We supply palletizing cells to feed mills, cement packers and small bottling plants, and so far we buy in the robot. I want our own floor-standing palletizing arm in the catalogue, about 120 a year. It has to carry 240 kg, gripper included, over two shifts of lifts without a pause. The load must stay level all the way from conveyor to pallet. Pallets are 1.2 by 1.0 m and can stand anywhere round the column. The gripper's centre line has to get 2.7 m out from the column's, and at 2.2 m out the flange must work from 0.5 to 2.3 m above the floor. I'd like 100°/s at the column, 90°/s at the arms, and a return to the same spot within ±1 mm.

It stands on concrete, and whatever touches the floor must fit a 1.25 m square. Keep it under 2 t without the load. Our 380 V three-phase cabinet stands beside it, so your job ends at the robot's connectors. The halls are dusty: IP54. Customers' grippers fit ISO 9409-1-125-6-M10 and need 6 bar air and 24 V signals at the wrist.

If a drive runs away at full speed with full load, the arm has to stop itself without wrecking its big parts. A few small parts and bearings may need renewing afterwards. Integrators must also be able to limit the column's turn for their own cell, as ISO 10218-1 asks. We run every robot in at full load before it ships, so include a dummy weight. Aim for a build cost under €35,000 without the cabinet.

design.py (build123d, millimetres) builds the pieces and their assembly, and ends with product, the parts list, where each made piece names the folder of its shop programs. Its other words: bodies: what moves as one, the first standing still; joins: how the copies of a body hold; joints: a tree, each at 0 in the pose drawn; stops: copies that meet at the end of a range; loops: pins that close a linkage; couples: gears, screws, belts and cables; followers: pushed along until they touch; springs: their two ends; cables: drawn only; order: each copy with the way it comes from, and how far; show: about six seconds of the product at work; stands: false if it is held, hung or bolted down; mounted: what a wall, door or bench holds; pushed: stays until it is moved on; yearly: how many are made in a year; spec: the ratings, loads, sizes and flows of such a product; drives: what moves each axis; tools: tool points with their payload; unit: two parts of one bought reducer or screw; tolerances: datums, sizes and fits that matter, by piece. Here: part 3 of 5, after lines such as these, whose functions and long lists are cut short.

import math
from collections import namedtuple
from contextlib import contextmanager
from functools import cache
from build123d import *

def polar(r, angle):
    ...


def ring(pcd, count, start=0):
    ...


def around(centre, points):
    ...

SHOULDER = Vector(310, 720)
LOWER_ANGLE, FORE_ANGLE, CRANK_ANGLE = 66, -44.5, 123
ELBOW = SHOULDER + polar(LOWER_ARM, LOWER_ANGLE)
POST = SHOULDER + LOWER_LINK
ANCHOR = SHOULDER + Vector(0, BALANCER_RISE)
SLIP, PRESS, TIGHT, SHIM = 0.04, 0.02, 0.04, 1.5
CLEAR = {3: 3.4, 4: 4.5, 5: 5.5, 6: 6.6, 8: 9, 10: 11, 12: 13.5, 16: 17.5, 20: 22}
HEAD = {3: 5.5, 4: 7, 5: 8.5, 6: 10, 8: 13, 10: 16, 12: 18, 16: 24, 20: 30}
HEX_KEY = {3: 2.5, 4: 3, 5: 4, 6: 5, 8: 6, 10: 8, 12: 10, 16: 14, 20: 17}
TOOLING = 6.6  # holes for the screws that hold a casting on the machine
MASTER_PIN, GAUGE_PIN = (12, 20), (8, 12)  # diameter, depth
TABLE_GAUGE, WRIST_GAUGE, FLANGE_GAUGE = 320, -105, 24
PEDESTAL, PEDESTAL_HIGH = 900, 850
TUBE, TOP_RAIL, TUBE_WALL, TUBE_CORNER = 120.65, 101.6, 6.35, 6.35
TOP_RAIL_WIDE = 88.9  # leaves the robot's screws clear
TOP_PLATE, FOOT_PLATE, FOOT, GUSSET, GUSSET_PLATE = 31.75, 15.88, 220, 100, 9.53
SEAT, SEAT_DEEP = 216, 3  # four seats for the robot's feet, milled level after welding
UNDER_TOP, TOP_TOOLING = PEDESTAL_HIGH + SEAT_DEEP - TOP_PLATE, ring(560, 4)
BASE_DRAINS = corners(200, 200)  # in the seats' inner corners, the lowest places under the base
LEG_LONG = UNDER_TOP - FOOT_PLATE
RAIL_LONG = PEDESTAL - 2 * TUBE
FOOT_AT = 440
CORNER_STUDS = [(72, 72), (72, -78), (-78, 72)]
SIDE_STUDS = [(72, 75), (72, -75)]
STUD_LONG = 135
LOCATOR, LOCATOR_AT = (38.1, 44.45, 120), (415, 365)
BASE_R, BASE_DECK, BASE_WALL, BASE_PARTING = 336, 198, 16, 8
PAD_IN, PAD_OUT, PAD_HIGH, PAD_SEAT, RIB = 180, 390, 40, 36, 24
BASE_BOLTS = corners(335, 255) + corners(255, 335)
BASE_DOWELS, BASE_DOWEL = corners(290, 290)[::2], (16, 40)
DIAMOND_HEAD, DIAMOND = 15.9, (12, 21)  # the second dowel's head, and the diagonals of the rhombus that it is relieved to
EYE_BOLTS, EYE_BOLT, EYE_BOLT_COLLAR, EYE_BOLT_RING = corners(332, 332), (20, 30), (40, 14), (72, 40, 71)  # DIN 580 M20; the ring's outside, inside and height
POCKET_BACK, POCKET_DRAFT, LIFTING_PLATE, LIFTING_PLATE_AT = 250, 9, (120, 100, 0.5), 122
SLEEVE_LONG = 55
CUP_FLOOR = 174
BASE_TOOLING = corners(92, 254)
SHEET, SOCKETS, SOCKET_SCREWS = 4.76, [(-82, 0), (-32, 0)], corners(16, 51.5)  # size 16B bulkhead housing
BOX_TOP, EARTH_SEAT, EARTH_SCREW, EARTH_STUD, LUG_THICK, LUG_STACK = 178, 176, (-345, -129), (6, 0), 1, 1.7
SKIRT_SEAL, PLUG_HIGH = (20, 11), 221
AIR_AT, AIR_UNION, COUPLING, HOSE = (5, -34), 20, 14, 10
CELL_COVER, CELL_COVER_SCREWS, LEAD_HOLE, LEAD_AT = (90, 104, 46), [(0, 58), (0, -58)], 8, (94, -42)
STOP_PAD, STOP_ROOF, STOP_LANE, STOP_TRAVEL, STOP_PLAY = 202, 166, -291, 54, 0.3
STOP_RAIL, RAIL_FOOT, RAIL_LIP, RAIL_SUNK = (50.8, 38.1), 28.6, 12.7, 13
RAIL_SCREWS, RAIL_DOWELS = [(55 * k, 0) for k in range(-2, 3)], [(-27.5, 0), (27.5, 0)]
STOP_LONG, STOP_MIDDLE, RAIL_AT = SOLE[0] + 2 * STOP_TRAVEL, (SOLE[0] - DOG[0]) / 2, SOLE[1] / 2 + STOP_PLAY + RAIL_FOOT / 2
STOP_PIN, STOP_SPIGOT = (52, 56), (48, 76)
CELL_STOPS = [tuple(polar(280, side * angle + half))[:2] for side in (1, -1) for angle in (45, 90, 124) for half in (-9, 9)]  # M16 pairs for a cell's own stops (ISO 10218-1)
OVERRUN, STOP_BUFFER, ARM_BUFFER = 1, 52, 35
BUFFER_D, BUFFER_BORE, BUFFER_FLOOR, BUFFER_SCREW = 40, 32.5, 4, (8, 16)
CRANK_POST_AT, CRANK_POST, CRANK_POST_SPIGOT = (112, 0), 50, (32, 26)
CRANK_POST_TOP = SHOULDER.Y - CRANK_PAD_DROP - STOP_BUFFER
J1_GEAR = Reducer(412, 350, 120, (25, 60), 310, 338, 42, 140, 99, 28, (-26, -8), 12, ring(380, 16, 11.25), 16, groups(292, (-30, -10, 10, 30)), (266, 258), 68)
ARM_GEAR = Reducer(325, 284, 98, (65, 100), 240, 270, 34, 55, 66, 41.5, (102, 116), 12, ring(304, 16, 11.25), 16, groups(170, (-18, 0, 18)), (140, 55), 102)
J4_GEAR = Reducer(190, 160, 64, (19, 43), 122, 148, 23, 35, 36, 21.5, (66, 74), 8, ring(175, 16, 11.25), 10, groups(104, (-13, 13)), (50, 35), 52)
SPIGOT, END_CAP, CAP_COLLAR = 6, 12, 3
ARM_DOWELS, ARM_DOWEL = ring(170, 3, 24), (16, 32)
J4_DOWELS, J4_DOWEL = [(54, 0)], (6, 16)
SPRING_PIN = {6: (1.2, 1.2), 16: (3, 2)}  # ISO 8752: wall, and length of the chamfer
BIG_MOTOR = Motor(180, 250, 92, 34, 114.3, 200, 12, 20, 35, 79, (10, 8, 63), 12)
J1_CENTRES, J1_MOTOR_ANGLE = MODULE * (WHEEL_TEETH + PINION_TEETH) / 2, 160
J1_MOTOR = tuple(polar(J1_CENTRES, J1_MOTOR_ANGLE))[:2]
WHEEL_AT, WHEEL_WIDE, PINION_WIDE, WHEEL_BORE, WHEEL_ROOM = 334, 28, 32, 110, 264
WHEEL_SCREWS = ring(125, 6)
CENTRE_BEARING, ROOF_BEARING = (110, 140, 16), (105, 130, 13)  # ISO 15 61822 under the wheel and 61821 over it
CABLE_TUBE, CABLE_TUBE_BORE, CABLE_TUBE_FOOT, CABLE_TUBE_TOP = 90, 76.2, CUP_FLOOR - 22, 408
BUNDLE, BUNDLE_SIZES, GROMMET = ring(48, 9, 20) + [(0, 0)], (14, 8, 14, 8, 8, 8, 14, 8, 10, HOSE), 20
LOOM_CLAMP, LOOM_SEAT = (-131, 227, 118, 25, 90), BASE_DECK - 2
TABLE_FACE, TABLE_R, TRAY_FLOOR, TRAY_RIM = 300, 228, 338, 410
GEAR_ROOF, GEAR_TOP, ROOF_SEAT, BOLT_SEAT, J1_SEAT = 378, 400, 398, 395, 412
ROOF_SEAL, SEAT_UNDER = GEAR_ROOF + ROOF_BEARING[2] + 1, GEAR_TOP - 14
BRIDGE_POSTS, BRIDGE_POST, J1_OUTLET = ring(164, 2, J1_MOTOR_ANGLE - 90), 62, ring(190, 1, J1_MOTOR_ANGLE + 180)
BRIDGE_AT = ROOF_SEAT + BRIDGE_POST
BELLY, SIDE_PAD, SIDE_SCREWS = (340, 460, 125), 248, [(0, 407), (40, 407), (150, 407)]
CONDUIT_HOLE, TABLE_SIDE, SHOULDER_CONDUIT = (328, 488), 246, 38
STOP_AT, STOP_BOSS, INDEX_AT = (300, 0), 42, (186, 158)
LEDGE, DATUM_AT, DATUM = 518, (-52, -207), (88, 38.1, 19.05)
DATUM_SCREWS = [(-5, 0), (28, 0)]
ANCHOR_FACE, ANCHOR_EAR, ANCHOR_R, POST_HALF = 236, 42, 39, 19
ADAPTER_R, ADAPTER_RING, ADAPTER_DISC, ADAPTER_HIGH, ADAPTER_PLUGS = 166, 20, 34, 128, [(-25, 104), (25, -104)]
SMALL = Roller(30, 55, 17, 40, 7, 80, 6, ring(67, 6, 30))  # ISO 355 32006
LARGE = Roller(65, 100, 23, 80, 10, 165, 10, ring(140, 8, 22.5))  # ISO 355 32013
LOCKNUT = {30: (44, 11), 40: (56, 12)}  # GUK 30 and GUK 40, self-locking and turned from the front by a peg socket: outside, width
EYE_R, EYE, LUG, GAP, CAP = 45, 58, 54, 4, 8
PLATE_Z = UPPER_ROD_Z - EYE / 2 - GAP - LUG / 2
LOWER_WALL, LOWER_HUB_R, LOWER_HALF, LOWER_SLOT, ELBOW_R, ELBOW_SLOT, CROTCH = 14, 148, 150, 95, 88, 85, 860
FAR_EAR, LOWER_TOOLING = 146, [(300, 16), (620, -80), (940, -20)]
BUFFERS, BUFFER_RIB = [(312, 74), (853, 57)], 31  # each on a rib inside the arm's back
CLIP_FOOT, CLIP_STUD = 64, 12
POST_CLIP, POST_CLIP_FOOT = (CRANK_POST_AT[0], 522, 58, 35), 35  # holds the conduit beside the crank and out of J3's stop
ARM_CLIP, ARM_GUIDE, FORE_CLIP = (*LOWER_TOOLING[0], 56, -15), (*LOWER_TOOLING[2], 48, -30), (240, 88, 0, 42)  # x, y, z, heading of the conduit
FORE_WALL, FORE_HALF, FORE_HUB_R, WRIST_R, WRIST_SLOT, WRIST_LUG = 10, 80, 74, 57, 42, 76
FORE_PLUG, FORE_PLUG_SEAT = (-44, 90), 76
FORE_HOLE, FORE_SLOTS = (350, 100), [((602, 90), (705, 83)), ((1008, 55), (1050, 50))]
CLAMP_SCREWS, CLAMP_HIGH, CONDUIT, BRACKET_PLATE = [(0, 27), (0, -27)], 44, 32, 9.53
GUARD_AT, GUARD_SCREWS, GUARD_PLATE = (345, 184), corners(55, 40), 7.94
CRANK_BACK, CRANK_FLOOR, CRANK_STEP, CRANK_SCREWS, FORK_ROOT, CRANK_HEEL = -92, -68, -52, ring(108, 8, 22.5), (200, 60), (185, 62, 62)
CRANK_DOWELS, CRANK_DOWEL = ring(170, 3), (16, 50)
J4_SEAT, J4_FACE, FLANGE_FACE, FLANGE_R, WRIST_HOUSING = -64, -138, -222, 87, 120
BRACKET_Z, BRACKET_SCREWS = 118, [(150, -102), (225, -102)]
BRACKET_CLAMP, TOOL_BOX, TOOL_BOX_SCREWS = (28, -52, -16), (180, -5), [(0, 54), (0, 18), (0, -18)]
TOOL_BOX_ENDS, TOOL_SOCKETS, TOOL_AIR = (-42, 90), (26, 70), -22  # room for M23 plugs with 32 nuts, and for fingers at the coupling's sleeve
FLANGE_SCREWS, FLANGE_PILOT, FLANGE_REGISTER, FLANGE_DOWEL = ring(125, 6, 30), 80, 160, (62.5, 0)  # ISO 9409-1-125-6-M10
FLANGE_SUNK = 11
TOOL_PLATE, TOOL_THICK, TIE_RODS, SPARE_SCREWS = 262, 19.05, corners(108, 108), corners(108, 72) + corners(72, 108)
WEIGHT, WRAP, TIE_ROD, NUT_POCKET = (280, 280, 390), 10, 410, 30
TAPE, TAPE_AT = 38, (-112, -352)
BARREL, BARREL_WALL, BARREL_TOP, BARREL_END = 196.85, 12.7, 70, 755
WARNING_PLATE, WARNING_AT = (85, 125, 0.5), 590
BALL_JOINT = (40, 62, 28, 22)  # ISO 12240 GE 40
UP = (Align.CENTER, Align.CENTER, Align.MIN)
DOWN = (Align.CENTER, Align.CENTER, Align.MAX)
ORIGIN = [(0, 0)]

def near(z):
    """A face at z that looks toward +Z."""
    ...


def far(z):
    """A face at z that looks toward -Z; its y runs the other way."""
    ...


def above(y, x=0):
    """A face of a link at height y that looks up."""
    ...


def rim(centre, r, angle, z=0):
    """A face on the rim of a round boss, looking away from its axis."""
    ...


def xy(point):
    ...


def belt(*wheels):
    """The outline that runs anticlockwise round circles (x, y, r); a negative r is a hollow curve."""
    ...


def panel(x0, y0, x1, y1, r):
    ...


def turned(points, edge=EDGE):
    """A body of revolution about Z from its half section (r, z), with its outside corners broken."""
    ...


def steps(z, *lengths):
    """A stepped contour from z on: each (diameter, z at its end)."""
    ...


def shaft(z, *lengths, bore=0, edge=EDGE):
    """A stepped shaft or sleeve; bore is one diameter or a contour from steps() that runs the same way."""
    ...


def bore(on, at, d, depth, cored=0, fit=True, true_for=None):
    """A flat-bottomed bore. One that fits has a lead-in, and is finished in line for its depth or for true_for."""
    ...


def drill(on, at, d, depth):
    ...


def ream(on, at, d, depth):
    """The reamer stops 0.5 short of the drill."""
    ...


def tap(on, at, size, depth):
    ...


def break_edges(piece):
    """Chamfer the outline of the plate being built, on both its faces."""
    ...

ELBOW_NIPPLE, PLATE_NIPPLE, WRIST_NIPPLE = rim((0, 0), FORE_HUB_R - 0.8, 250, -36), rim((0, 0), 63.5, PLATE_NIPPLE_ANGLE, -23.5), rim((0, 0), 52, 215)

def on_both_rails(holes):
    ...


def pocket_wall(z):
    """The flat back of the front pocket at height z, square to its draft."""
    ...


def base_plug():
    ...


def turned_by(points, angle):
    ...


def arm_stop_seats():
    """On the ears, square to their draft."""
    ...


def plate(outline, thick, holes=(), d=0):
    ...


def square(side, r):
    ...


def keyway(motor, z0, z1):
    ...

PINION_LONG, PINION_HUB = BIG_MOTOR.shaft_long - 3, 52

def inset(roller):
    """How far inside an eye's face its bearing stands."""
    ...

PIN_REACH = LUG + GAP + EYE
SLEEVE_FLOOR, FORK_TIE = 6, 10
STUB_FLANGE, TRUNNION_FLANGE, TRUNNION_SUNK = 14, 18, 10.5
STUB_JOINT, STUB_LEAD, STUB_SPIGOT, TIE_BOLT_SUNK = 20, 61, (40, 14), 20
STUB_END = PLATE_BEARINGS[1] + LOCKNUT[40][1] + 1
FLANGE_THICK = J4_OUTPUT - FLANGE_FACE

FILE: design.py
def make_flange():
    with BuildPart() as flange:
        add(shaft(0, (FLANGE_REGISTER - SLIP, 8), (2 * FLANGE_R, FLANGE_THICK), bore=steps(0, (FLANGE_PILOT, 8), (30, FLANGE_THICK - SPIGOT - CAP_COLLAR - 1), (J4_GEAR.spigot[0], FLANGE_THICK))))
        drill(far(0), J4_GEAR.bolts, CLEAR[10], FLANGE_THICK + 1)
        bore(far(0), J4_GEAR.bolts, 18, FLANGE_SUNK, cored=CLEAR[10], fit=False)
        tap(far(0), FLANGE_SCREWS, 10, 22)
        ream(far(0), [FLANGE_DOWEL], 10, 12)
        ream(near(FLANGE_THICK), J4_DOWELS, J4_DOWEL[0], J4_DOWEL[1] / 2 + 1)
        ream(rim((0, 0), FLANGE_R, 90, FLANGE_GAUGE), ORIGIN, *GAUGE_PIN)
    return flange.part


def make_centring_ring():
    return shaft(-7.5, (FLANGE_PILOT - SLIP, 7.5), bore=40)


def make_tool_plate():
    with BuildPart() as tool:
        add(plate(square(TOOL_PLATE, 5), TOOL_THICK))
        break_edges(tool)
        bore(near(TOOL_THICK), ORIGIN, FLANGE_PILOT, 8)
        ream(near(TOOL_THICK), [FLANGE_DOWEL], 10, TOOL_THICK + 2)
        drill(near(TOOL_THICK), TIE_RODS, CLEAR[12], TOOL_THICK + 1)
        tap(near(TOOL_THICK), SPARE_SCREWS, 8, TOOL_THICK + 3)  # for a gripper; screws close them meanwhile
        drill(near(TOOL_THICK), FLANGE_SCREWS, CLEAR[10], TOOL_THICK + 1)
        bore(far(0), FLANGE_SCREWS, 18, 10.5, cored=CLEAR[10], fit=False)
    return tool.part


def bracket_clamp_holes():
    return around(BRACKET_CLAMP, turned_by(CLAMP_SCREWS, BRACKET_CLAMP[2]))


def make_wrist_bracket():
    with BuildPart() as bracket:
        with BuildSketch() as outline:
            Polygon((-8, -96), (130, -112), (252, -122), (252, -66), (196, -38), (196, 112), (164, 112), (164, -66), (62, -58), (58, -8), (10, -8), align=None)
            fillet(outline.vertices(), 5)
            with Locations(*BRACKET_SCREWS, *around(TOOL_BOX, TOOL_BOX_SCREWS)):
                Circle(CLEAR[8] / 2, mode=Mode.SUBTRACT)
        extrude(amount=BRACKET_PLATE)
        tap(near(BRACKET_PLATE), bracket_clamp_holes(), 8, BRACKET_PLATE + 3)
    return bracket.part


def make_elbow_guard():
    with BuildPart() as guard:
        with BuildSketch() as outline:
            Polygon((-150, -116), (40, -116), (72, -40), (128, 104), (-30, 104), (-72, 50), (-72, -56), (-150, -70), align=None)
            fillet(outline.vertices(), 12)
            with Locations((-66, -92)):
                SlotOverall(140, 26, mode=Mode.SUBTRACT)
            with Locations(*GUARD_SCREWS):
                Circle(CLEAR[6] / 2, mode=Mode.SUBTRACT)
        extrude(amount=GUARD_PLATE)
    return guard.part


def make_test_weight():
    with BuildPart() as weight:
        extrude(square(WEIGHT[0], 8), amount=-WEIGHT[2])
        drill(near(0), TIE_RODS, 14, WEIGHT[2])
        bore(far(-WEIGHT[2]), TIE_RODS, 36, NUT_POCKET, fit=False)
    return weight.part


def wrapping(inside, thick, top, bottom):
    with BuildPart() as wrap:
        with BuildSketch(near(bottom)):
            RectangleRounded(inside + 2 * thick, inside + 2 * thick, 8 + (inside - WEIGHT[0]) / 2 + thick)
            RectangleRounded(inside, inside, 8 + (inside - WEIGHT[0]) / 2, mode=Mode.SUBTRACT)
        extrude(amount=top - bottom)
    return wrap.part


def make_foam_wrap():
    with BuildPart() as foam:
        extrude(Pos(0, 0, -2) * square(WEIGHT[0] + 2 * WRAP, 8 + WRAP), amount=-WEIGHT[2] - 2.5 * WRAP)
        extrude(square(WEIGHT[0], 8), amount=-WEIGHT[2], mode=Mode.SUBTRACT)
    return foam.part


def make_tape():
    return wrapping(WEIGHT[0] + 2 * WRAP, 0.6, TAPE / 2, -TAPE / 2)


def make_corner_tape():
    corner = WEIGHT[0] / 2 + WRAP
    with BuildPart() as strip:
        add(make_tape())
        with Locations((corner, corner)):
            Box(TAPE + WRAP, TAPE + WRAP, TAPE, mode=Mode.INTERSECT)
    return strip.part




def make_screw(d, long):
    with BuildPart() as screw:
        add(shaft(-long, (d, 0), (HEAD[d], d), edge=0.08 * d))
        with BuildSketch(near(d)):
            RegularPolygon(HEX_KEY[d] / 2, 6, major_radius=False)
        extrude(amount=-0.55 * d, mode=Mode.SUBTRACT)
    return screw.part


def make_stud(d, long):
    return shaft(-long, (d, 0), edge=0.6)


def make_diamond_pin():
    """Its head is relieved along x, toward the round dowel, and so takes up the scatter in their distance."""
    (d, long), (narrow, wide) = BASE_DOWEL, DIAMOND
    with BuildPart() as pin:
        add(shaft(0, (d, long / 2), (DIAMOND_HEAD, long), edge=1))
        with BuildSketch(near(long / 2)):
            Circle(d)
            Polygon((narrow / 2, 0), (0, wide / 2), (-narrow / 2, 0), (0, -wide / 2), align=None, mode=Mode.SUBTRACT)
        extrude(amount=long / 2, mode=Mode.SUBTRACT)
    return pin.part


def make_spring_pin(d, long):
    """As it sits in its hole."""
    wall, lead = SPRING_PIN[d]
    r, tip = d / 2, d / 2 - 0.4 * wall
    with BuildPart() as pin:
        add(turned([(r - wall, 0), (tip, 0), (r, lead), (r, long - lead), (tip, long), (r - wall, long)], 0))
        Box(d, d / 16, long, align=(Align.MIN, Align.CENTER, Align.MIN), mode=Mode.SUBTRACT)
    return pin.part


def make_washer(hole, d, thick):
    return shaft(0, (d, thick), bore=hole, edge=0)


def make_nut(d, high):
    with BuildPart() as nut:
        with BuildSketch():
            RegularPolygon(0.75 * d, 6, major_radius=False)
            Circle(d / 2, mode=Mode.SUBTRACT)
        extrude(amount=high)
    return nut.part


def make_locknut(roller):
    outside, thick = LOCKNUT[roller.bore]
    with BuildPart() as nut:
        add(turned([(roller.bore / 2, 0), (outside / 2 - 4, 0), (outside / 2, 2), (outside / 2, thick), (roller.bore / 2, thick)], 0))
        with PolarLocations(outside / 2, 4):
            Box(4, 5, 3 * thick, mode=Mode.SUBTRACT)
    return nut.part


def make_eye_bolt():
    outside, hole, high = EYE_BOLT_RING
    with BuildPart() as bolt:
        add(shaft(-EYE_BOLT[1], (EYE_BOLT[0], 0), EYE_BOLT_COLLAR))
        with Locations(Pos(0, 0, high - outside / 2) * Rot(90, 0, 0)):
            Torus((outside + hole) / 4, (outside - hole) / 4)
        add(shaft(-EYE_BOLT[1], (outside, 0), bore=EYE_BOLT[0], edge=0), mode=Mode.SUBTRACT)  # the collar's faced underside
    return bolt.part


def make_buffer(high):
    with BuildPart() as buffer:
        Cylinder(22, high, align=UP)
        fillet(buffer.edges().sort_by(Axis.Z)[-1], 10)
        Cylinder(5, 13, align=DOWN)
    return buffer.part


def make_grommet():
    with BuildPart() as grommet:
        add(shaft(0, (CABLE_TUBE_BORE + 1, GROMMET)))
        for at, d in zip(BUNDLE, BUNDLE_SIZES):
            with Locations(at):
                Cylinder(d / 2, GROMMET, align=UP, mode=Mode.SUBTRACT)
    return grommet.part


LOOM_FOOT = BASE_DECK - 18 - LOOM_CLAMP[2]


def make_loom_clamp():
    """A pipe clamp round the lower grommet; its foot points along -X."""
    with BuildPart() as clamp:
        Cylinder(42, GROMMET)
        with BuildSketch(Plane.YZ.offset(-LOOM_FOOT)):
            Circle(9)
        extrude(amount=LOOM_FOOT - 30)
        Cylinder(CABLE_TUBE_BORE / 2, GROMMET, mode=Mode.SUBTRACT)
        with BuildSketch(Plane.YZ.offset(-LOOM_FOOT)):
            Circle(4)
        extrude(amount=18, mode=Mode.SUBTRACT)
    return clamp.part


def make_tube_bush():
    with BuildPart() as bush:
        add(shaft(-16, (CABLE_TUBE_BORE + 2 * TIGHT, 0), (88, 4), bore=68, edge=0))
        fillet(bush.edges().group_by(Axis.Z)[-1].sort_by(SortBy.RADIUS)[0], 3.5)
    return bush.part


def make_lead_grommet():
    return shaft(-SHEET - 1, (LEAD_HOLE + 0.4, 0), (12, 1.5), bore=5, edge=0.3)


def hexagon(across, z0, z1):
    with BuildPart() as body:
        with BuildSketch(near(z0)):
            RegularPolygon(across / 2, 6, major_radius=False)
        extrude(amount=z1 - z0)
    return body.part


def make_nipple():  # DIN 71412 A
    with BuildPart() as nipple:
        add(shaft(-5.5, (6, 0), (4.5, 6), (6.5, 10), bore=1.5, edge=1.2))
        add(hexagon(7, 0, 3))
    return nipple.part


def make_breather():
    with BuildPart() as breather:
        add(shaft(-10, (12, 0), (13, 8)))
        add(hexagon(17, 0, 5))
    return breather.part


def make_air_union():
    with BuildPart() as union:
        add(shaft(-24, (AIR_UNION, 0), (18, 20)))
        add(hexagon(24, 0, 7))
        Cylinder(HOSE / 2 - 1, 50, mode=Mode.SUBTRACT)
    return union.part


def make_union_nut():
    with BuildPart() as nut:
        add(hexagon(24, 0, 5))
        Cylinder(AIR_UNION / 2, 5, align=UP, mode=Mode.SUBTRACT)
    return nut.part


def make_cell_cover():
    long, wide, high = CELL_COVER
    with BuildPart() as lid:
        add(plate(belt(*[(*at, 6) for at in CELL_COVER_SCREWS]), 4, CELL_COVER_SCREWS, CLEAR[4]))
        extrude(panel(-long / 2, -wide / 2, long / 2, wide / 2, 4), amount=high)
        extrude(panel(2.5 - long / 2, 2.5 - wide / 2, long / 2 - 2.5, wide / 2 - 2.5, 1.5), amount=high - 2.5, mode=Mode.SUBTRACT)
    return lid.part


def make_conduit_grommet():
    return shaft(-20, (50.5, 0), (58, 3), bore=SHOULDER_CONDUIT)


def make_harness_clip(hole, foot=CLIP_FOOT):
    """A ring on a stand-off with an M8 stud. The clip is hinged and grips the conduit's ribs; the wider guide lets it run."""
    with BuildPart() as clip:
        with BuildSketch(Plane.YZ):
            Circle(hole / 2 + 4)
            Circle(hole / 2, mode=Mode.SUBTRACT)
        extrude(amount=8, both=True)
        add(shaft(hole / 2 + 2, (14, foot), (8, foot + CLIP_STUD), edge=0.4))
    return clip.part


def make_warning_plate():
    """Warns of the springs' force, and is stuck to the barrel's front."""
    wide, long, thick = WARNING_PLATE
    with BuildPart() as sign:
        with BuildSketch():
            Circle(BARREL / 2 + thick)
            Circle(BARREL / 2, mode=Mode.SUBTRACT)
            Rectangle(wide, BARREL, align=(Align.CENTER, Align.MAX), mode=Mode.INTERSECT)
        extrude(amount=long)
    return sign.part


def make_lifting_plate():
    """Shows the arm folded for transport and forbids lifting without the spreader frame. It is stuck to the base, between the front eye bolts."""
    wide, high, thick = LIFTING_PLATE
    return plate(panel(-wide / 2, -high / 2, wide / 2, high / 2, 5), thick)


def make_hole_plug():
    return shaft(-10, (TOOLING + 1.2, 0), (11, 1), edge=0.3)


def make_thread_plug():
    return shaft(-10, (16, 0), (21, 1), edge=0.3)


def make_skirt_seal():
    """Fills the gap under the base between two of its feet."""
    with BuildPart() as strip:
        with BuildSketch():
            Circle(BASE_R - 2)
            Circle(BASE_R - 2 - SKIRT_SEAL[0], mode=Mode.SUBTRACT)
            Rectangle(BASE_R, 2 * PAD_IN + 2, align=(Align.MIN, Align.CENTER), mode=Mode.INTERSECT)
        extrude(amount=SKIRT_SEAL[1])
    return strip.part


LUG_END = (21, 0, 5)


def make_earth_lug():
    with BuildPart() as lug:
        add(plate(belt((0, 0, 6), (8, 0, 3)), LUG_THICK, ORIGIN, 6.4))
        extrude(panel(7, -2, 10.5, 2, 0.5), amount=LUG_END[2])
        with Locations(Plane(LUG_END, z_dir=(1, 0, 0))):
            Cylinder(2.7, 13, align=DOWN)
    return lug.part


def make_o_ring(gear):
    return Torus(gear.pilot / 2 - 1, 1.5)


def make_seal(hole, outside, wide):
    """A lip seal with its back at z = wide."""
    a, b, lip = hole / 2, outside / 2, min(2.5, (outside - hole) / 7)
    return turned([(a, 0), (a + lip, 0), (a + lip, wide - 2), (b - lip, wide - 2), (b - lip, 0), (b, 0), (b, wide), (a + 0.5, wide), (a + 0.5, 2), (a, 2)], 0)


def raceway(hole, outside):
    high = (outside - hole) / 2
    return outside / 2 - 0.42 * high, outside / 2 - 0.14 * high


def make_cup(hole, outside, wide):
    """The outer ring of a tapered or angular contact bearing, which lies from z = -wide to 0."""
    small, large = raceway(hole, outside)
    return turned([(small, -wide), (outside / 2, -wide), (outside / 2, -0.22 * wide), (small + 0.78 * (large - small), -0.22 * wide)], 0.6)


def make_cone(hole, outside, wide):
    """The inner ring, with its rollers."""
    small, large = (r - 0.04 for r in raceway(hole, outside))
    rib = hole / 2 + 0.5 * (outside - hole) / 2
    return turned([(hole / 2, 1 - wide), (small + (large - small) / wide, 1 - wide), (large - 2 * (large - small) / wide, -2), (rib, -2), (rib, 0), (hole / 2, 0)], 0.6)


def make_ball_ring(hole, outside, wide, inner):
    middle, ball = (hole + outside) / 4, 0.15 * (outside - hole)
    with BuildPart() as race:
        add(shaft(0, (2 * middle - ball, wide), bore=hole) if inner else shaft(0, (outside, wide), bore=2 * middle + ball))
        with Locations((0, 0, wide / 2)):
            Torus(middle, ball if inner else ball + 0.04, mode=Mode.ADD if inner else Mode.SUBTRACT)
    return race.part


def make_ball_joint(inner):
    hole, outside, wide, narrow = BALL_JOINT
    with BuildPart() as part:
        add(shaft(-wide / 2, (outside, wide / 2), bore=hole) if inner else shaft(-narrow / 2, (outside, narrow / 2)))
        Sphere(26.5 if inner else 26.54, mode=Mode.INTERSECT if inner else Mode.SUBTRACT)
    return part.part


def case_start(gear):
    return round(gear.long / 16)


def make_case(gear):
    z0, z1 = case_start(gear), max(gear.flange[1] + SPIGOT, gear.long - 2)
    pins = steps(z0, (gear.race, gear.cheek - 1), (gear.journal + 18, gear.long - gear.cheek + 1), (gear.race, z1))
    with BuildPart() as case:
        add(shaft(z0, (gear.pilot - SLIP, gear.flange[0]), (gear.rim, gear.flange[1]), (gear.pilot - SLIP, z1), bore=pins))
        add(shaft(gear.o_ring - 2, (gear.pilot + 1, gear.o_ring + 2), bore=gear.pilot - 5, edge=0), mode=Mode.SUBTRACT)
        drill(near(gear.flange[1]), gear.screws, gear.screw + 1, gear.flange[1] - gear.flange[0] + 0.1)
    return case.part


def pillars(gear, play=0):
    r = min(math.hypot(*gear.bolts[0]), 0.37 * gear.journal)
    with BuildSketch() as section:
        for middle in (60, 180, 300):
            SlotArc(Edge.make_three_point_arc(*[polar(r, middle + a) for a in (-19, 0, 19)]), gear.journal / 9 + 2 * play)
    return section.sketch


def crank_d(gear):
    return round(gear.journal / 8)


def make_carrier(gear):
    wide, lip = gear.cheek // 2, gear.journal + 14
    back = gear.long - gear.cheek + 1
    with BuildPart() as carrier:
        add(shaft(0, (lip, gear.cheek - 1 - wide), (gear.journal, gear.cheek), bore=gear.bore))
        add(shaft(back - 1, (gear.journal, back + wide), (lip, back + wide + 3), (gear.journal, gear.long), bore=gear.bore))
        extrude(Pos(0, 0, gear.cheek) * pillars(gear), amount=gear.long - 2 * gear.cheek, dir=(0, 0, 1))
        add(shaft(-SPIGOT, (gear.spigot[0] - SLIP, 0), bore=gear.spigot[1], edge=0))
        with PolarLocations(gear.crank, 3):
            add(shaft(0 if gear.gears[0] < 0 else 4, (crank_d(gear), gear.long), edge=0), mode=Mode.SUBTRACT)
        with Locations(*gear.bolts):
            Cylinder((gear.bolt + 1 if gear is ARM_GEAR else gear.bolt) / 2, bolt_depth(gear), align=UP, mode=Mode.SUBTRACT)
        if gear is not J1_GEAR:
            at, (d, long) = (ARM_DOWELS, ARM_DOWEL) if gear is ARM_GEAR else (J4_DOWELS, J4_DOWEL)
            with Locations(*at):
                Cylinder(d / 2, long / 2 + 1, align=UP, mode=Mode.SUBTRACT)
    return carrier.part


def bolt_depth(gear):
    return gear.long if gear is ARM_GEAR else gear.cheek - 2


ECCENTRIC = 1.5


def make_disc(gear):
    with BuildPart() as cycloid:
        with BuildSketch():
            Circle(gear.journal / 2 + 9 - ECCENTRIC - 0.2)
            Circle(gear.bore / 2 + ECCENTRIC, mode=Mode.SUBTRACT)
            add(pillars(gear, ECCENTRIC + 1), mode=Mode.SUBTRACT)
            with PolarLocations(gear.crank, 3):
                Circle(crank_d(gear) / 2 + 3, mode=Mode.SUBTRACT)
        extrude(amount=gear.long / 2 - gear.cheek - 0.5)
    return cycloid.part


def make_crankshaft(gear):
    """An eccentric shaft with its planet gear."""
    with BuildPart() as crank:
        add(shaft(min(4, gear.gears[0]), (crank_d(gear), max(gear.long, gear.gears[1])), edge=0))
        add(shaft(gear.gears[0], (2 * gear.planet, gear.gears[1])))
        for x, z in ((ECCENTRIC, gear.cheek), (-ECCENTRIC, gear.long / 2)):
            with Locations((x, 0, z)):
                Cylinder(crank_d(gear) / 2 + 3, gear.long / 2 - gear.cheek, align=UP)
    return crank.part


def make_centre_gear():
    """From the turntable's face upward."""
    top, roof = WHEEL_AT - TABLE_FACE, GEAR_ROOF - TABLE_FACE
    with BuildPart() as gear:
        add(shaft(-20, (CENTRE_BEARING[0], -4), (118, 6), (140, top), (WHEEL_BORE - SLIP, roof), (ROOF_BEARING[0] + PRESS, roof + ROOF_BEARING[2]), bore=96))
        with Locations(*[(x, y, top) for x, y in WHEEL_SCREWS]):
            Cylinder(4, 20, align=DOWN, mode=Mode.SUBTRACT)
    return gear.part


# From the motor's face: the gear's tip, its teeth, their diameter, the stem's and the hub's
ARM_INPUT, J4_INPUT = (128, 18, 48, 36, 60), (52, 10, 28, 24, 32)
BONDED_WASHER = {6: (6, 11, 1), 12: (12, 19, 1.5)}  # under an input gear's screw, so that no grease passes through the gear to the motor


def make_input_gear(motor, sizes):
    reach, wide, d, stem, hub = sizes
    with BuildPart() as gear:
        add(shaft(-reach, (d, wide - reach), (stem, -motor.shaft_long - 7), (hub, -5), bore=steps(-reach, (CLEAR[motor.end_screw], -motor.shaft_long), (motor.shaft, -5))))
        add(keyway(motor, -motor.shaft_long, -5), mode=Mode.SUBTRACT)
    return gear.part


Inside = namedtuple("Inside", "room journal race wide stator wall")


def inside(motor):
    """What a motor's frame holds: its bore, the bearings' sizes, the stator's ends, and the wall before the brake."""
    room, journal = (0.9, motor.shaft + 10) if motor is BIG_MOTOR else (0.8, motor.shaft + 6)
    return Inside(round(room * motor.side), journal, round(1.8 * journal), round(0.4 * journal), (motor.flange + 8, round(0.66 * motor.long)), round(0.7 * motor.long))


# Plug: thread, body's diameter, height of the elbow over the socket's face, length of the elbow
POWER_PLUG, WRIST_PLUG, SIGNAL_PLUG, SOCKET_HIGH = (32, 40, 72, 52), (23, 28, 42, 40), (18, 24, 34, 36), 14
PLUG_NAMES = {POWER_PLUG: "Power plug", WRIST_PLUG: "J4 power plug", SIGNAL_PLUG: "Signal plug"}  # no power plug fits an encoder's socket
PLUG_PITCH = {32: 1.5, 23: 1, 18: 1.5}


def sockets(motor):
    """Where the power and the encoder plug sit: (plug, place), with the place's Z pointing outward and its X to the flange."""
    def at(x, y, z):
        return Plane((x, -y - SOCKET_HIGH, z), (0, 0, -1), (0, -1, 0)).location

    power = POWER_PLUG if motor is BIG_MOTOR else WRIST_PLUG
    return [(power, at(motor.side / 7, motor.side / 2, motor.long - 42)), (SIGNAL_PLUG, at(-motor.side / 6, motor.side / 2, motor.long - 26))]


def make_motor_frame(motor):
    size, screws = inside(motor), ring(motor.pcd, 4, 45)
    with BuildPart() as frame:
        with BuildSketch() as section:
            Rectangle(motor.side, motor.side)
            chamfer(section.vertices(), motor.side / 16)
        extrude(amount=motor.flange)
        with BuildSketch(near(motor.flange)) as section:
            Rectangle(motor.side - 4, motor.side - 4)
            chamfer(section.vertices(), motor.side / 7)
            with Locations(*screws):
                Circle(HEAD[motor.screw] / 2 + 3.5, mode=Mode.SUBTRACT)
        extrude(amount=motor.long - motor.flange - 12)
        with BuildSketch(near(motor.long - 12)) as section:
            Rectangle(motor.side - 10, motor.side - 10)
            chamfer(section.vertices(), motor.side / 4)
        extrude(amount=12)
        add(shaft(motor.long - 5, (motor.cap, motor.long + motor.cap_long), edge=4))
        add(shaft(-3, (motor.pilot - SLIP, 0)))
        with Locations(Plane((motor.side / 2 - 2, 0, 0.34 * motor.long), (0, 0, 1), (1, 0, 0))):  # rating plate
            Box(motor.side / 4, motor.side / 6, 0.6, align=UP)
        with Locations(near(motor.long)), PolarLocations(0.4 * motor.side, 4, 45):  # heads of the end bell's screws
            Cylinder(motor.side / 36, motor.side / 36, align=UP)
            add(hexagon(motor.side / 36, 1, motor.side / 36), mode=Mode.SUBTRACT)
        for plug, place in sockets(motor):
            with Locations(place):
                add(shaft(-SOCKET_HIGH - 10, (plug[1], -12), (plug[0], 0)))
        rear = size.wall + size.wide
        add(shaft(-3, (size.journal + 1, 3), (size.race, 3 + size.wide), (size.race - 8, motor.flange + 4), (size.room, size.wall), (size.race, rear), (size.race - 8, rear + 3),
                  (size.room, motor.long - 16), (size.journal, motor.long), (motor.cap - 8, motor.long + motor.cap_long - 5), edge=0), mode=Mode.SUBTRACT)
        drill(near(motor.flange), screws, CLEAR[motor.screw], motor.flange + 1)
    return frame.part


def make_stator(motor):
    size = inside(motor)
    (z0, z1), turns = size.stator, motor.side / 12
    return shaft(z0, (size.room - 10, z0 + turns), (size.room, z1 - turns), (size.room - 10, z1), bore=steps(z0, (0.64 * size.room, z0 + turns), (0.58 * size.room, z1 - turns), (0.64 * size.room, z1)))


def make_rotor(motor):
    size, (wide, high, long) = inside(motor), motor.key
    (z0, z1), turns = size.stator, motor.side / 12
    with BuildPart() as rotor:
        add(shaft(-motor.shaft_long, (motor.shaft - PRESS, -4), (size.journal - SLIP, 3 + size.wide), (size.journal + 6, z0 + turns), (0.58 * size.room - 1.5, z1 - turns),
                  (size.journal + 6, size.wall), (size.journal - SLIP, size.wall + size.wide), (motor.shaft - 4, motor.long), (10, motor.long + 14)))
        with Locations(key_place(motor)):
            add(make_key(motor), mode=Mode.SUBTRACT)
        with Locations((0, 0, -motor.shaft_long)):
            Cylinder(motor.end_screw / 2, 2.3 * motor.end_screw, align=UP, mode=Mode.SUBTRACT)
    return rotor.part


def key_place(motor):
    return Plane((motor.shaft / 2 - 0.62 * motor.key[1], 0, motor.key[2] / 2 + 3 - motor.shaft_long), (0, 0, 1), (1, 0, 0)).location


def make_key(motor):
    wide, high, long = motor.key
    with BuildPart() as key:
        with BuildSketch():
            SlotOverall(long, wide)
        extrude(amount=high)
    return key.part


def make_motor_bearing(motor):
    size = inside(motor)
    return shaft(0, (size.race, size.wide), bore=size.journal)


def make_brake(motor):
    size = inside(motor)
    return shaft(size.wall + size.wide + 3, (size.room, motor.long - 16), bore=motor.shaft - 3.8)


def make_encoder(motor):
    return shaft(motor.long, (motor.cap - 26, motor.long + motor.cap_long - 9), bore=steps(motor.long, (10.2, motor.long + 16), (0, motor.long + motor.cap_long - 9)))


def make_plug(thread, d, high, reach):
    with BuildPart() as plug:
        add(shaft(-11, (d + 4, 10), (d - 6, 0.35 * high), (d, 0.55 * high), (d - 6, high + d / 2 - 2), bore=steps(-11, (thread, 0), (0, high + d / 2 - 2)), edge=1.5))
        with Locations(Plane((0, 0, high), z_dir=(1, 0, 0))):
            add(shaft(0, (d - 10, reach - 14), (d - 4, reach)))
    return plug.part


def make_socket():
    with BuildPart() as socket:
        add(plate(panel(-21.5, -56.5, 21.5, 56.5, 4), 4, SOCKET_SCREWS, CLEAR[4]))
        extrude(panel(-21.5, -47, 21.5, 47, 5), amount=29)
        extrude(panel(-17, -39, 17, 39, 3), amount=-20)
        extrude(Pos(0, 0, 29) * panel(-17, -42, 17, 42, 3), amount=-18, mode=Mode.SUBTRACT)
    return socket.part


def make_clamp():
    with BuildPart() as clamp:
        with BuildSketch(Plane.YZ):
            with Locations((0, CLAMP_HIGH / 2)):
                RectangleRounded(76, CLAMP_HIGH, 4)
                Circle(CONDUIT / 2, mode=Mode.SUBTRACT)
        extrude(amount=16, both=True)
        drill(near(CLAMP_HIGH), CLAMP_SCREWS, CLEAR[8], CLAMP_HIGH + 1)
    return clamp.part


COUPLING_SEAT = Plane((15, TOOL_AIR, -24), z_dir=(1, 0, 0))


def make_tool_box():
    with BuildPart() as box:
        extrude(panel(-15, TOOL_BOX_ENDS[0], 15, TOOL_BOX_ENDS[1], 4), amount=-46)
        with Locations(*TOOL_BOX_SCREWS):
            Cylinder(4, 14, align=DOWN, mode=Mode.SUBTRACT)
        with Locations(*[Plane((15, y, -24), z_dir=(1, 0, 0)) for y in TOOL_SOCKETS]):
            add(shaft(0, (24, 20)))
        with Locations(COUPLING_SEAT):
            Cylinder(COUPLING / 2, 30, align=DOWN, mode=Mode.SUBTRACT)
    return box.part


def make_air_coupling():
    return shaft(-35, (COUPLING, 0), (18, 24), bore=7.2)


# Assembly. Each copy is placed, given to a body and entered in the order of assembly in one go.

SIDE = Plane((0, 0, PEDESTAL_HIGH), (0, -1, 0), (-1, 0, 0)).location
FLIP = Rot(180, 0, 0)
PLACES, BODIES, JOINS, ORDER = {}, {"pedestal": []}, [], [[]]


def side(point, angle=0, z=0):
    return SIDE * Pos(point.X, point.Y, z) * Rot(0, 0, angle)


def level(high):
    return SIDE * above(high).location


def spot(place, *point):
    return [round(v, 3) for v in (place * Pos(*point)).position]


def way(place, direction=(0, 0, 1)):
    return [round(v, 5) for v in (place * Pos(*direction)).position - place.position]


def put(piece, body, place):
    PLACES.setdefault(piece, []).append(place)
    name = f"{piece}-{len(PLACES[piece])}"
    BODIES.setdefault(body, []).append(name)
    return name


def step(names, place, travel, direction=(0, 0, 1)):
    ORDER[-1].append({"put": names, "from": way(place, direction), "travel": travel} if ORDER[-1] else {"put": names})


def fit(piece, body, place, travel=60, at=ORIGIN, direction=(0, 0, 1), onto=(), by="press"):
    """Copies of a piece at the points "at" of a place, brought in along a direction of that place."""
    names = [put(piece, body, place * Pos(*p)) for p in at]
    step(names, place, travel, direction)
    JOINS.extend([name, other, by] for name in names for other in onto)
    return names[0] if len(names) == 1 else names


def screws(d, long, body, place, at=ORIGIN):
    """Class 12.9, tightened to torque on medium thread locker."""
    return fit(f"Screw M{d}x{long}", body, place, long + 5, at)


@contextmanager
def bench(name, place, travel, direction=(0, 0, 1)):
    """What is built aside and then brought in as one."""
    ORDER.append([])
    yield
    built = ORDER.pop()
    ORDER[-1].append({"group": name, "steps": built})
    step(["@" + name], place, travel, direction)

def weld_pedestal():
    body, down, half = "pedestal", (0, 0, 1), PEDESTAL / 2
    middle = half - TUBE / 2
    turns = [Rot(0, 0, 90 * k) for k in range(4)]
    feet = [put("Corner foot", body, t * Pos(FOOT_AT, FOOT_AT)) for t in turns]
    side_feet = [put("Side foot", body, t * Pos(FOOT_AT, 0)) for t in turns]
    step(feet + side_feet, Location(), 50)
    legs = [fit("Leg", body, t * Pos(middle, middle, FOOT_PLATE + LEG_LONG / 2) * Rot(0, 0, 180), onto=[foot], by="weld") for t, foot in zip(turns, feet)]
    top_rails = []
    for k, t in enumerate(turns):
        posts = (legs[k], legs[k - 1])
        low, high = (t * Plane((x, 0, z), (-1, 0, 0), (0, 1, 0)).location for x, z in ((middle, FOOT_PLATE + TUBE / 2), (half - TOP_RAIL_WIDE / 2, UNDER_TOP - TOP_RAIL / 2)))
        rails = (fit("Bottom rail", body, low, 150, direction=(-1, 0, 0), onto=[*posts, side_feet[k]], by="weld"),
                 fit("Top rail", body, high, 150, direction=(-1, 0, 0), onto=posts, by="weld"))
        top_rails.append(rails[1])
        for post, y in zip(posts, (1, -1)):
            for rail, z, rise in zip(rails, (FOOT_PLATE + TUBE, UNDER_TOP - TOP_RAIL), (1, -1)):
                out = -y * rise
                corner = Plane((half - 2 - GUSSET_PLATE * (out > 0), y * RAIL_LONG / 2, z), (0, -y, 0), (out, 0, 0))
                fit("Gusset", body, t * corner.location, 40, direction=(0, 0, out), onto=[post, rail], by="weld")
    top = fit("Top plate", body, Pos(0, 0, UNDER_TOP), onto=legs + top_rails, by="weld")
    for y in (-LOCATOR_AT[1], LOCATOR_AT[1]):
        fit("Locating block", body, Pos(LOCATOR_AT[0], y, UNDER_TOP + TOP_PLATE + LOCATOR[1] / 2) * Rot(90, 0, 0), direction=(0, 1, 0), onto=[top], by="weld")
    studs = [xy((t * Pos(*p)).position) for t in turns for p in around((FOOT_AT, FOOT_AT), CORNER_STUDS) + around((FOOT_AT, 0), SIDE_STUDS)]
    anchors = fit("Anchor stud", body, Pos(0, 0, STUD_LONG), 40, studs, down)  # each goes on 125 into the concrete, bonded; drawn from the floor up
    fit("Washer M16", body, Pos(0, 0, FOOT_PLATE), STUD_LONG, studs)
    fit("Nut M16", body, Pos(0, 0, FOOT_PLATE + 3), STUD_LONG, studs)
    return feet + side_feet + anchors


def fit_reducer(kind, gear, fixed, moving, case_place, carrier_place, travel, direction, more=()):
    """A bought reducer goes in as one, with the O-ring on its pilot. Its flat joints and screws get flange sealant."""
    with bench(f"{kind} reducer {len(PLACES.get(kind + ' case', [])) + 1}", case_place, travel, direction):
        parts = [put(f"{kind} case", fixed, case_place), put(f"{kind} carrier", moving, carrier_place), *more]
        cranks = [put(f"{kind} crankshaft", moving, carrier_place * Pos(*p)) for p in ring(2 * gear.crank, 3)]
        parts += [put(f"{kind} disc", moving, carrier_place * Pos(x, 0, z)) for x, z in ((ECCENTRIC, gear.cheek), (-ECCENTRIC, gear.long / 2))]
        reach = gear.cheek - 1 - gear.cheek // 2
        for place in (case_place * Pos(0, 0, reach) * FLIP, case_place * Pos(0, 0, gear.long - reach)):
            parts += [put(f"{kind} main cup", fixed, place), put(f"{kind} main cone", moving, place)]
        step(parts + cranks, case_place, 0)
        fit(f"{kind} output seal", fixed, case_place * Pos(0, 0, case_start(gear) + 6) * FLIP, 60, onto=parts[:1])
        fit(f"{kind} O-ring", fixed, case_place * Pos(0, 0, gear.o_ring), gear.long)
        if gear is not J1_GEAR:
            fit(f"{kind} end cap", moving, carrier_place * Pos(0, 0, -SPIGOT), 20, direction=(0, 0, -1), onto=parts[1:2], by="glue")
            screws(8, 10, moving, carrier_place * Pos(0, 0, -SPIGOT - CAP_COLLAR) * FLIP)  # grease outlet
    return cranks[0]


def fit_motor(axis, kind, motor, fixed, place, gear, end_screw, reach, washer=0):
    """A motor takes its key and gear on the bench, and is then screwed on and plugged in."""
    turning, size = f"{axis} rotor", inside(motor)
    with bench(f"{axis} motor", place, reach + 30):
        stator, rotor = put(f"{kind} stator", fixed, place), put(f"{kind} rotor", turning, place)
        parts = [put(f"{kind} {part}", fixed, place) for part in ("frame", "brake", "encoder")]
        parts += [put(f"{kind} bearing", fixed, place * Pos(0, 0, z)) for z in (3, size.wall)]
        step(parts + [stator, rotor], place, 0)
        fit(f"{kind} key", turning, place * key_place(motor), 20)
        pinion = fit(gear, turning, place * Pos(0, 0, -reach * bool(washer)), motor.shaft_long + 10, direction=(0, 0, -1))
        if washer:
            fit("End washer", turning, place * Pos(0, 0, -reach) * FLIP, 20)
        else:
            fit(f"Bonded washer M{motor.end_screw}", turning, place * Pos(0, 0, -reach) * FLIP, 20)
            washer = BONDED_WASHER[motor.end_screw][2]
        screws(motor.end_screw, end_screw, turning, place * Pos(0, 0, -reach - washer) * FLIP)
    screws(motor.screw, {12: 40, 8: 25}[motor.screw], fixed, place * Pos(0, 0, motor.flange), ring(motor.pcd, 4, 45))
    for plug, seat in sockets(motor):
        fit(PLUG_NAMES[plug], fixed, place * seat, 16)
    return [stator, rotor], pinion


def fit_rollers(roller, place, half, eye, eye_body, pin_body, sealed=(1, 1)):
    """Both bearings of an eye, and their seals with the lips outward."""
    cones, kind = [], f"Bearing {roller.bore}"
    for face, has_seal in zip((place, place * FLIP), sealed):
        seat = face * Pos(0, 0, half - inset(roller))
        cup, cone = put(f"{kind} cup", eye_body, seat), put(f"{kind} cone", pin_body, seat)
        step([cup, cone], seat, 45)
        JOINS.append([cup, eye, "press"])
        cones.append(cone)
        if has_seal:
            fit(f"Seal {roller.collar}", eye_body, face * Pos(0, 0, half) * FLIP, 20, direction=(0, 0, -1), onto=[eye])
    return cones


def fit_nipples(body, place, *faces):
    for on in faces:
        fit("Grease nipple", body, place * on.location, 15)


def fit_flange(piece, roller, body, place, thick, travel, onto=(), long=0):
    name = fit(piece, body, place, travel, onto=onto)
    screws(roller.screw, long or {8: 16, 14: 30, 28: 40}[thick], body, place * Pos(0, 0, thick), roller.screws)
    return name


def close_eye(eye_place, eye_body, pin_body):
    """Locknut and cover on the outer side of a rod's eye, which is the place's -Z."""
    fit("Locknut 30", pin_body, eye_place * FLIP * Pos(0, 0, EYE / 2 - inset(SMALL)), 20)
    fit_flange("Rod cover", SMALL, eye_body, eye_place * FLIP * Pos(0, 0, EYE / 2), CAP, 20)


def fit_overhung(lug_place, lug_body, eye_place, eye_body):
    """A pin through a lug into a rod's eye. Both places have Z pointing from the eye to the lug."""
    fit_flange("Rod pin", SMALL, lug_body, lug_place * Pos(0, 0, LUG / 2), CAP, PIN_REACH + 5)
    close_eye(eye_place, eye_body, lug_body)


def fit_forked(kind, roller, place, half, head, body, tied=False):
    cap = place * FLIP * Pos(0, 0, half + SHIM)
    fit_flange(f"{kind} pin", roller, body, place * Pos(0, 0, half), head, 2 * half)
    fit(f"{kind} shim", body, place * FLIP * Pos(0, 0, half), 10)
    if tied:
        with bench(f"{body} fork cap", cap, half):
            fit(f"{kind} cap", body, cap)
            fit("Tip shim", body, cap * Pos(0, 0, -SLEEVE_FLOOR) * FLIP, half)
        screws(FORK_TIE, 30, body, cap * Pos(0, 0, CAP))
    else:
        fit(f"{kind} cap", body, cap, half)
    screws(roller.screw, 20, body, cap * Pos(0, 0, CAP), roller.screws)


def fit_fixed_pin(piece, place, ear):
    fit(piece, "turntable", place, ear + 20, onto=["Turntable-1"])
    fit("End washer", "turntable", place * Pos(0, 0, -ear) * FLIP, 20)
    screws(12, 25, "turntable", place * Pos(0, 0, -ear - 5) * FLIP)


def fit_buffer(piece, body, place):
    fit(piece, body, place, 20)
    fit("Screw M8x16 with thread lock", body, place * Pos(0, 0, BUFFER_FLOOR), STOP_BUFFER + BUFFER_SCREW[1])


def fit_earth_lug(place):
    fit("Earth lug", "pedestal", place, 20)
    fit("Toothed washer", "pedestal", place * Pos(0, 0, LUG_THICK), 20)
    return place * Pos(0, 0, LUG_STACK)


def fit_clamp(body, place):
    fit("Conduit clamp", body, place)
    fit("Clamp washer", body, place * Pos(0, 0, CLAMP_HIGH), 10, CLAMP_SCREWS)
    screws(8, 55, body, place * Pos(0, 0, CLAMP_HIGH + 2), CLAMP_SCREWS)


def station(x, y, z, heading, lean=0):
    return Pos(x, y, z) * Rot(0, 0, heading) * Rot(0, lean, 0)


def fit_clip(piece, body, link, place, *way_out):
    ORDER[-1].append({"put": [put(piece, body, link * place)], "path": [way(link, leg) for leg in way_out]})


def fit_ball_joint(piece, body, place, pin_body):
    eye = fit(piece, body, place, direction=(-1, 0, 0))
    outer = put("Ball joint ring", body, place)
    step([outer, put("Ball joint ball", pin_body, place)], place, 60)
    JOINS.append([outer, eye, "press"])
    return eye


ANCHORED = weld_pedestal()

# Base and J1
BASE, TABLE = level(0), SIDE
for k in range(4):
    fit("Skirt seal", "pedestal", BASE * Rot(0, 0, 90 * k), 20, onto=["Top plate-1"], by="glue")
fit("Hole plug", "pedestal", level(SEAT_DEEP), 15, TOP_TOOLING, onto=["Top plate-1"])
fit("Breather", "pedestal", level(SEAT_DEEP - TOP_PLATE) * FLIP, 20, BASE_DRAINS)
fit("Base dowel", "pedestal", level(-BASE_DOWEL[1] / 2), 30, BASE_DOWELS[:1], onto=["Top plate-1"])
fit("Diamond pin", "pedestal", level(-BASE_DOWEL[1] / 2) * Pos(*BASE_DOWELS[1]) * Rot(0, 0, 45), 30, onto=["Top plate-1"])
LOOM_PLACE = BASE * station(*LOOM_CLAMP)
with bench("base", BASE, 80):
    fit("Base", "pedestal", BASE)  # its feet are bedded on flange sealant, which is left undrawn
    fit("Loom clamp", "pedestal", LOOM_PLACE, 170, direction=(1, 0, 0))
    screws(8, 30, "pedestal", level(LOOM_SEAT), [LOOM_CLAMP[:2]])
    fit("Cable grommet", "pedestal", LOOM_PLACE * Pos(0, 0, -GROMMET / 2), 25, onto=["Loom clamp-1"])
fit("Hole plug", "pedestal", level(BASE_DECK), 15, BASE_TOOLING, onto=["Base-1"])
fit("Thread plug", "pedestal", level(BASE_DECK), 15, CELL_STOPS)
fit("Bolt sleeve", "pedestal", level(PAD_SEAT), 30, BASE_BOLTS)
screws(20, 120, "pedestal", level(PAD_SEAT + SLEEVE_LONG), BASE_BOLTS)
for x, y in EYE_BOLTS:
    fit("Eye bolt", "pedestal", level(PAD_SEAT) * Pos(x, y) * Rot(0, 0, math.copysign(45, x * y)), 35)
fit("Lifting plate", "pedestal", BASE * pocket_wall(LIFTING_PLATE_AT).location, 20, onto=["Base-1"], by="glue")
screws(10, 12, "pedestal", BASE * base_plug().location)
STOP_PLACE = level(STOP_PAD) * Pos(STOP_LANE, 0) * Rot(0, 0, 90)
fit("Base dowel", "pedestal", level(STOP_PAD - BASE_DOWEL[1] / 2), 30, on_both_rails(RAIL_DOWELS), onto=["Base-1"])
fit("Stop link", "pedestal", STOP_PLACE * Pos(STOP_MIDDLE, 0), 50)
fit("Stop dog", "stop dog", STOP_PLACE, 50)
for turn in (0, 180):
    fit("Stop rail", "pedestal", STOP_PLACE * Pos(STOP_MIDDLE, 0) * Rot(0, 0, turn) * Pos(0, RAIL_AT), 80)
screws(12, 45, "pedestal", level(STOP_PAD + STOP_RAIL[1] - RAIL_SUNK), on_both_rails(RAIL_SCREWS))
with bench("cable tube", BASE, 100):
    fit("Cable tube", "pedestal", level(CUP_FLOOR), onto=["Base-1"])
    for mouth in (level(CABLE_TUBE_FOOT) * FLIP, level(CABLE_TUBE_TOP)):
        fit("Tube bush", "pedestal", mouth, 25, onto=["Cable tube-1"])
J1_PLACE = level(TABLE_FACE) * Rot(0, 0, J1_MOTOR_ANGLE)
CENTRE = [put("J1 centre gear", "J1 centre gear", J1_PLACE), put("J1 centre outer ring", "turntable", J1_PLACE * Pos(0, 0, -20)), put("J1 centre inner ring", "J1 centre gear", J1_PLACE * Pos(0, 0, -20))]
J1_PLANET = fit_reducer("J1", J1_GEAR, "pedestal", "turntable", level(TABLE_FACE) * FLIP, J1_PLACE * FLIP, 250, (0, 0, -1), CENTRE)
screws(12, 60, "pedestal", level(TABLE_FACE - J1_GEAR.flange[0]), J1_GEAR.screws)
fit("J1 wheel", "J1 centre gear", level(WHEEL_AT) * Rot(0, 0, J1_MOTOR_ANGLE), 100)
screws(8, 45, "J1 centre gear", level(WHEEL_AT + WHEEL_WIDE) * Rot(0, 0, J1_MOTOR_ANGLE), WHEEL_SCREWS)
step([put("Roof outer ring", "turntable", level(GEAR_ROOF)), put("Roof inner ring", "J1 centre gear", level(GEAR_ROOF))], BASE, 50)
JOINS.append(["Roof inner ring-1", "J1 centre gear-1", "press"])
with bench("turntable", BASE, 140):
    fit("Turntable", "turntable", TABLE)
    fit("Seal 90", "turntable", level(ROOF_SEAL + 1), 120, direction=(0, 0, -1), onto=["Turntable-1"])
    fit_fixed_pin("Stop pin", level(TABLE_FACE) * Pos(*STOP_AT) * FLIP, STOP_SPIGOT[1])
    fit("J1 buffer", "turntable", level(TABLE_FACE) * Pos(*INDEX_AT) * FLIP, 20)
    fit_fixed_pin("Anchor pin", side(ANCHOR, 0, ANCHOR_FACE), ANCHOR_EAR)
    fit_fixed_pin("Post pin", side(POST, 0, PLATE_Z - LUG / 2) * FLIP, LUG)
    for turn in (Location(), Rot(0, 180, 0)):
        fit("Conduit grommet", "turntable", TABLE * Pos(*CONDUIT_HOLE) * turn * Pos(0, 0, TABLE_SIDE), 30, onto=["Turntable-1"])
    screws(10, 12, "turntable", level(ROOF_SEAT), J1_OUTLET)
    fit("Datum pad", "turntable", level(LEDGE) * Pos(*DATUM_AT), 20)
    screws(6, 20, "turntable", level(LEDGE + DATUM[2] - 7) * Pos(*DATUM_AT), DATUM_SCREWS)
    screws(8, 10, "turntable", TABLE * Pos(0, 0, SIDE_PAD), SIDE_SCREWS)
screws(16, 130, "turntable", level(BOLT_SEAT) * Rot(0, 0, J1_MOTOR_ANGLE), J1_GEAR.bolts)
fit("Buffer post", "turntable", level(J1_SEAT) * Pos(*CRANK_POST_AT), 40, onto=["Turntable-1"])
fit_buffer("Stop buffer", "turntable", level(CRANK_POST_TOP) * Pos(*CRANK_POST_AT))
fit("Post clip", "turntable", TABLE * station(*POST_CLIP) * FLIP, CLIP_STUD + 4, direction=(0, 0, -1))
fit("Hood gasket", "turntable", level(J1_SEAT), 20)
fit("Cable hood", "turntable", level(J1_SEAT), 20)
fit("Bridge post", "turntable", level(ROOF_SEAT), 30, BRIDGE_POSTS)
fit("Cable bridge", "turntable", level(BRIDGE_AT), 30)
screws(8, 80, "turntable", level(BRIDGE_AT + BRACKET_PLATE), BRIDGE_POSTS)
fit("Cable grommet", "turntable", level(BRIDGE_AT - GROMMET / 2), 30, onto=["Cable bridge-1", "Cable hood-1"])
J1_MOTOR_PLACE = level(J1_SEAT) * Pos(*J1_MOTOR) * Rot(0, 0, J1_MOTOR_ANGLE)
J1_DRIVE, _ = fit_motor("J1", "Large motor", BIG_MOTOR, "turntable", J1_MOTOR_PLACE, "J1 pinion", 30, PINION_LONG + 4, washer=5)

# Lower arm, crank, J2 and J3
LOWER, CRANK_PLACE, FORE = side(SHOULDER, LOWER_ANGLE), side(SHOULDER, CRANK_ANGLE), side(ELBOW, FORE_ANGLE)
with bench("lower arm", LOWER, 420, (1, 0, 0)):
    fit("Lower arm", "lower arm", LOWER)
    SUPPORT_PLACE = LOWER * Pos(0, 0, 10 - FAR_EAR)
    step([put("Support outer ring", "lower arm", SUPPORT_PLACE), put("Support inner ring", "crank", SUPPORT_PLACE)], LOWER, 50, (0, 0, -1))
    JOINS.append(["Support outer ring-1", "Lower arm-1", "press"])
    for x, y in BUFFERS:
        fit_buffer("Arm buffer", "lower arm", LOWER * above(y, x).location)
    for on in arm_stop_seats():
        fit_buffer("Stop buffer", "lower arm", LOWER * on.location)
    fit_clip("Harness clip", "lower arm", LOWER, station(*ARM_CLIP), (0, 0, -ARM_CLIP[2]), (-500, 0, 0))
    fit_clip("Harness guide", "lower arm", LOWER, station(*ARM_GUIDE), (0, 0, -ARM_GUIDE[2] - 20), (400, 0, 0))
    fit("Crank", "crank", CRANK_PLACE, 320, direction=tuple(polar(1, 60)))
    with bench("crank hub", CRANK_PLACE, 100, (0, 0, -1)):
        fit("Crank hub", "crank", CRANK_PLACE * Pos(0, 0, -LOWER_HALF))
        fit("Crank dowel", "crank", CRANK_PLACE * Pos(0, 0, CRANK_BACK - CRANK_DOWEL[1] / 2), 30, CRANK_DOWELS, onto=["Crank hub-1"])
    screws(16, 45, "crank", CRANK_PLACE * Pos(0, 0, CRANK_FLOOR), CRANK_SCREWS)
SHOULDER_MOTORS, SHOULDER_DRIVES = {}, {}
for axis, link, hub, link_place, turn, long in (("J2", "lower arm", "Lower arm-1", LOWER, Location(), 130), ("J3", "crank", "Crank hub-1", CRANK_PLACE, FLIP, 180)):
    outward = side(SHOULDER) * Rot(0, 180 * (axis == "J3"), 0)
    carrier = link_place * turn * Pos(0, 0, LOWER_HALF)
    fit("Carrier dowel", link, carrier * Pos(0, 0, -ARM_DOWEL[1] / 2), 130, ARM_DOWELS, onto=[hub])
    planet = fit_reducer("Shoulder", ARM_GEAR, "turntable", link, outward * Pos(0, 0, LOWER_HALF), carrier, 130, (0, 0, 1))
    screws(16, long, link, carrier * Pos(0, 0, ARM_GEAR.long), ARM_GEAR.bolts)
    cheek = outward * Pos(0, 0, LOWER_HALF + ARM_GEAR.flange[1])
    adapter = fit("Motor adapter", "turntable", cheek, 40)
    screws(12, 80, "turntable", cheek * Pos(0, 0, ADAPTER_RING), ARM_GEAR.screws)
    screws(8, 10, "turntable", cheek * Pos(0, 0, ADAPTER_DISC), ADAPTER_PLUGS)
    fit("Seal 60", "turntable", cheek * Pos(0, 0, ADAPTER_HIGH - 24), 40, onto=[adapter])
    SHOULDER_MOTORS[axis] = cheek * Pos(0, 0, ADAPTER_HIGH)
    drive, pinion = fit_motor(axis, "Large motor", BIG_MOTOR, "turntable", SHOULDER_MOTORS[axis], "Shoulder input gear", 70, ARM_INPUT[0])
    SHOULDER_DRIVES[axis] = drive, [pinion, planet]

# Forearm, elbow plate and drive rod
ELBOW_PLACE, PLATE = side(ELBOW, LOWER_ANGLE), side(ELBOW, 0, PLATE_Z)
with bench("forearm", LOWER, 300, (1, 0, 0)):
    fit("Forearm", "forearm", FORE)
    ELBOW_CONES = fit_rollers(LARGE, FORE, FORE_HALF, "Forearm-1", "forearm", "lower arm")
    fit_nipples("forearm", FORE, ELBOW_NIPPLE)
    screws(6, 10, "forearm", FORE * Pos(*FORE_PLUG, FORE_PLUG_SEAT))
    fit_clip("Harness clip", "forearm", FORE, station(*FORE_CLIP) * FLIP, (0, 0, CLIP_STUD + 4), Vector(FORE_HOLE) - Vector(FORE_CLIP[:2]), (0, 0, 180))
fit("Trunnion", "lower arm", ELBOW_PLACE * Pos(0, 0, LOWER_HALF), 160, onto=ELBOW_CONES[:1])
screws(10, 25, "lower arm", ELBOW_PLACE * Pos(0, 0, LOWER_HALF + TRUNNION_FLANGE - TRUNNION_SUNK), LARGE.screws)
fit("Elbow shim", "lower arm", ELBOW_PLACE * Pos(0, 0, STUB_JOINT) * FLIP, 180)
fit_flange("Plate stub", LARGE, "lower arm", ELBOW_PLACE * FLIP * Pos(0, 0, LOWER_HALF), STUB_FLANGE, 180, ELBOW_CONES[1:])
screws(20, 260, "lower arm", ELBOW_PLACE * FLIP * Pos(0, 0, LOWER_HALF + STUB_END - TIE_BOLT_SUNK))
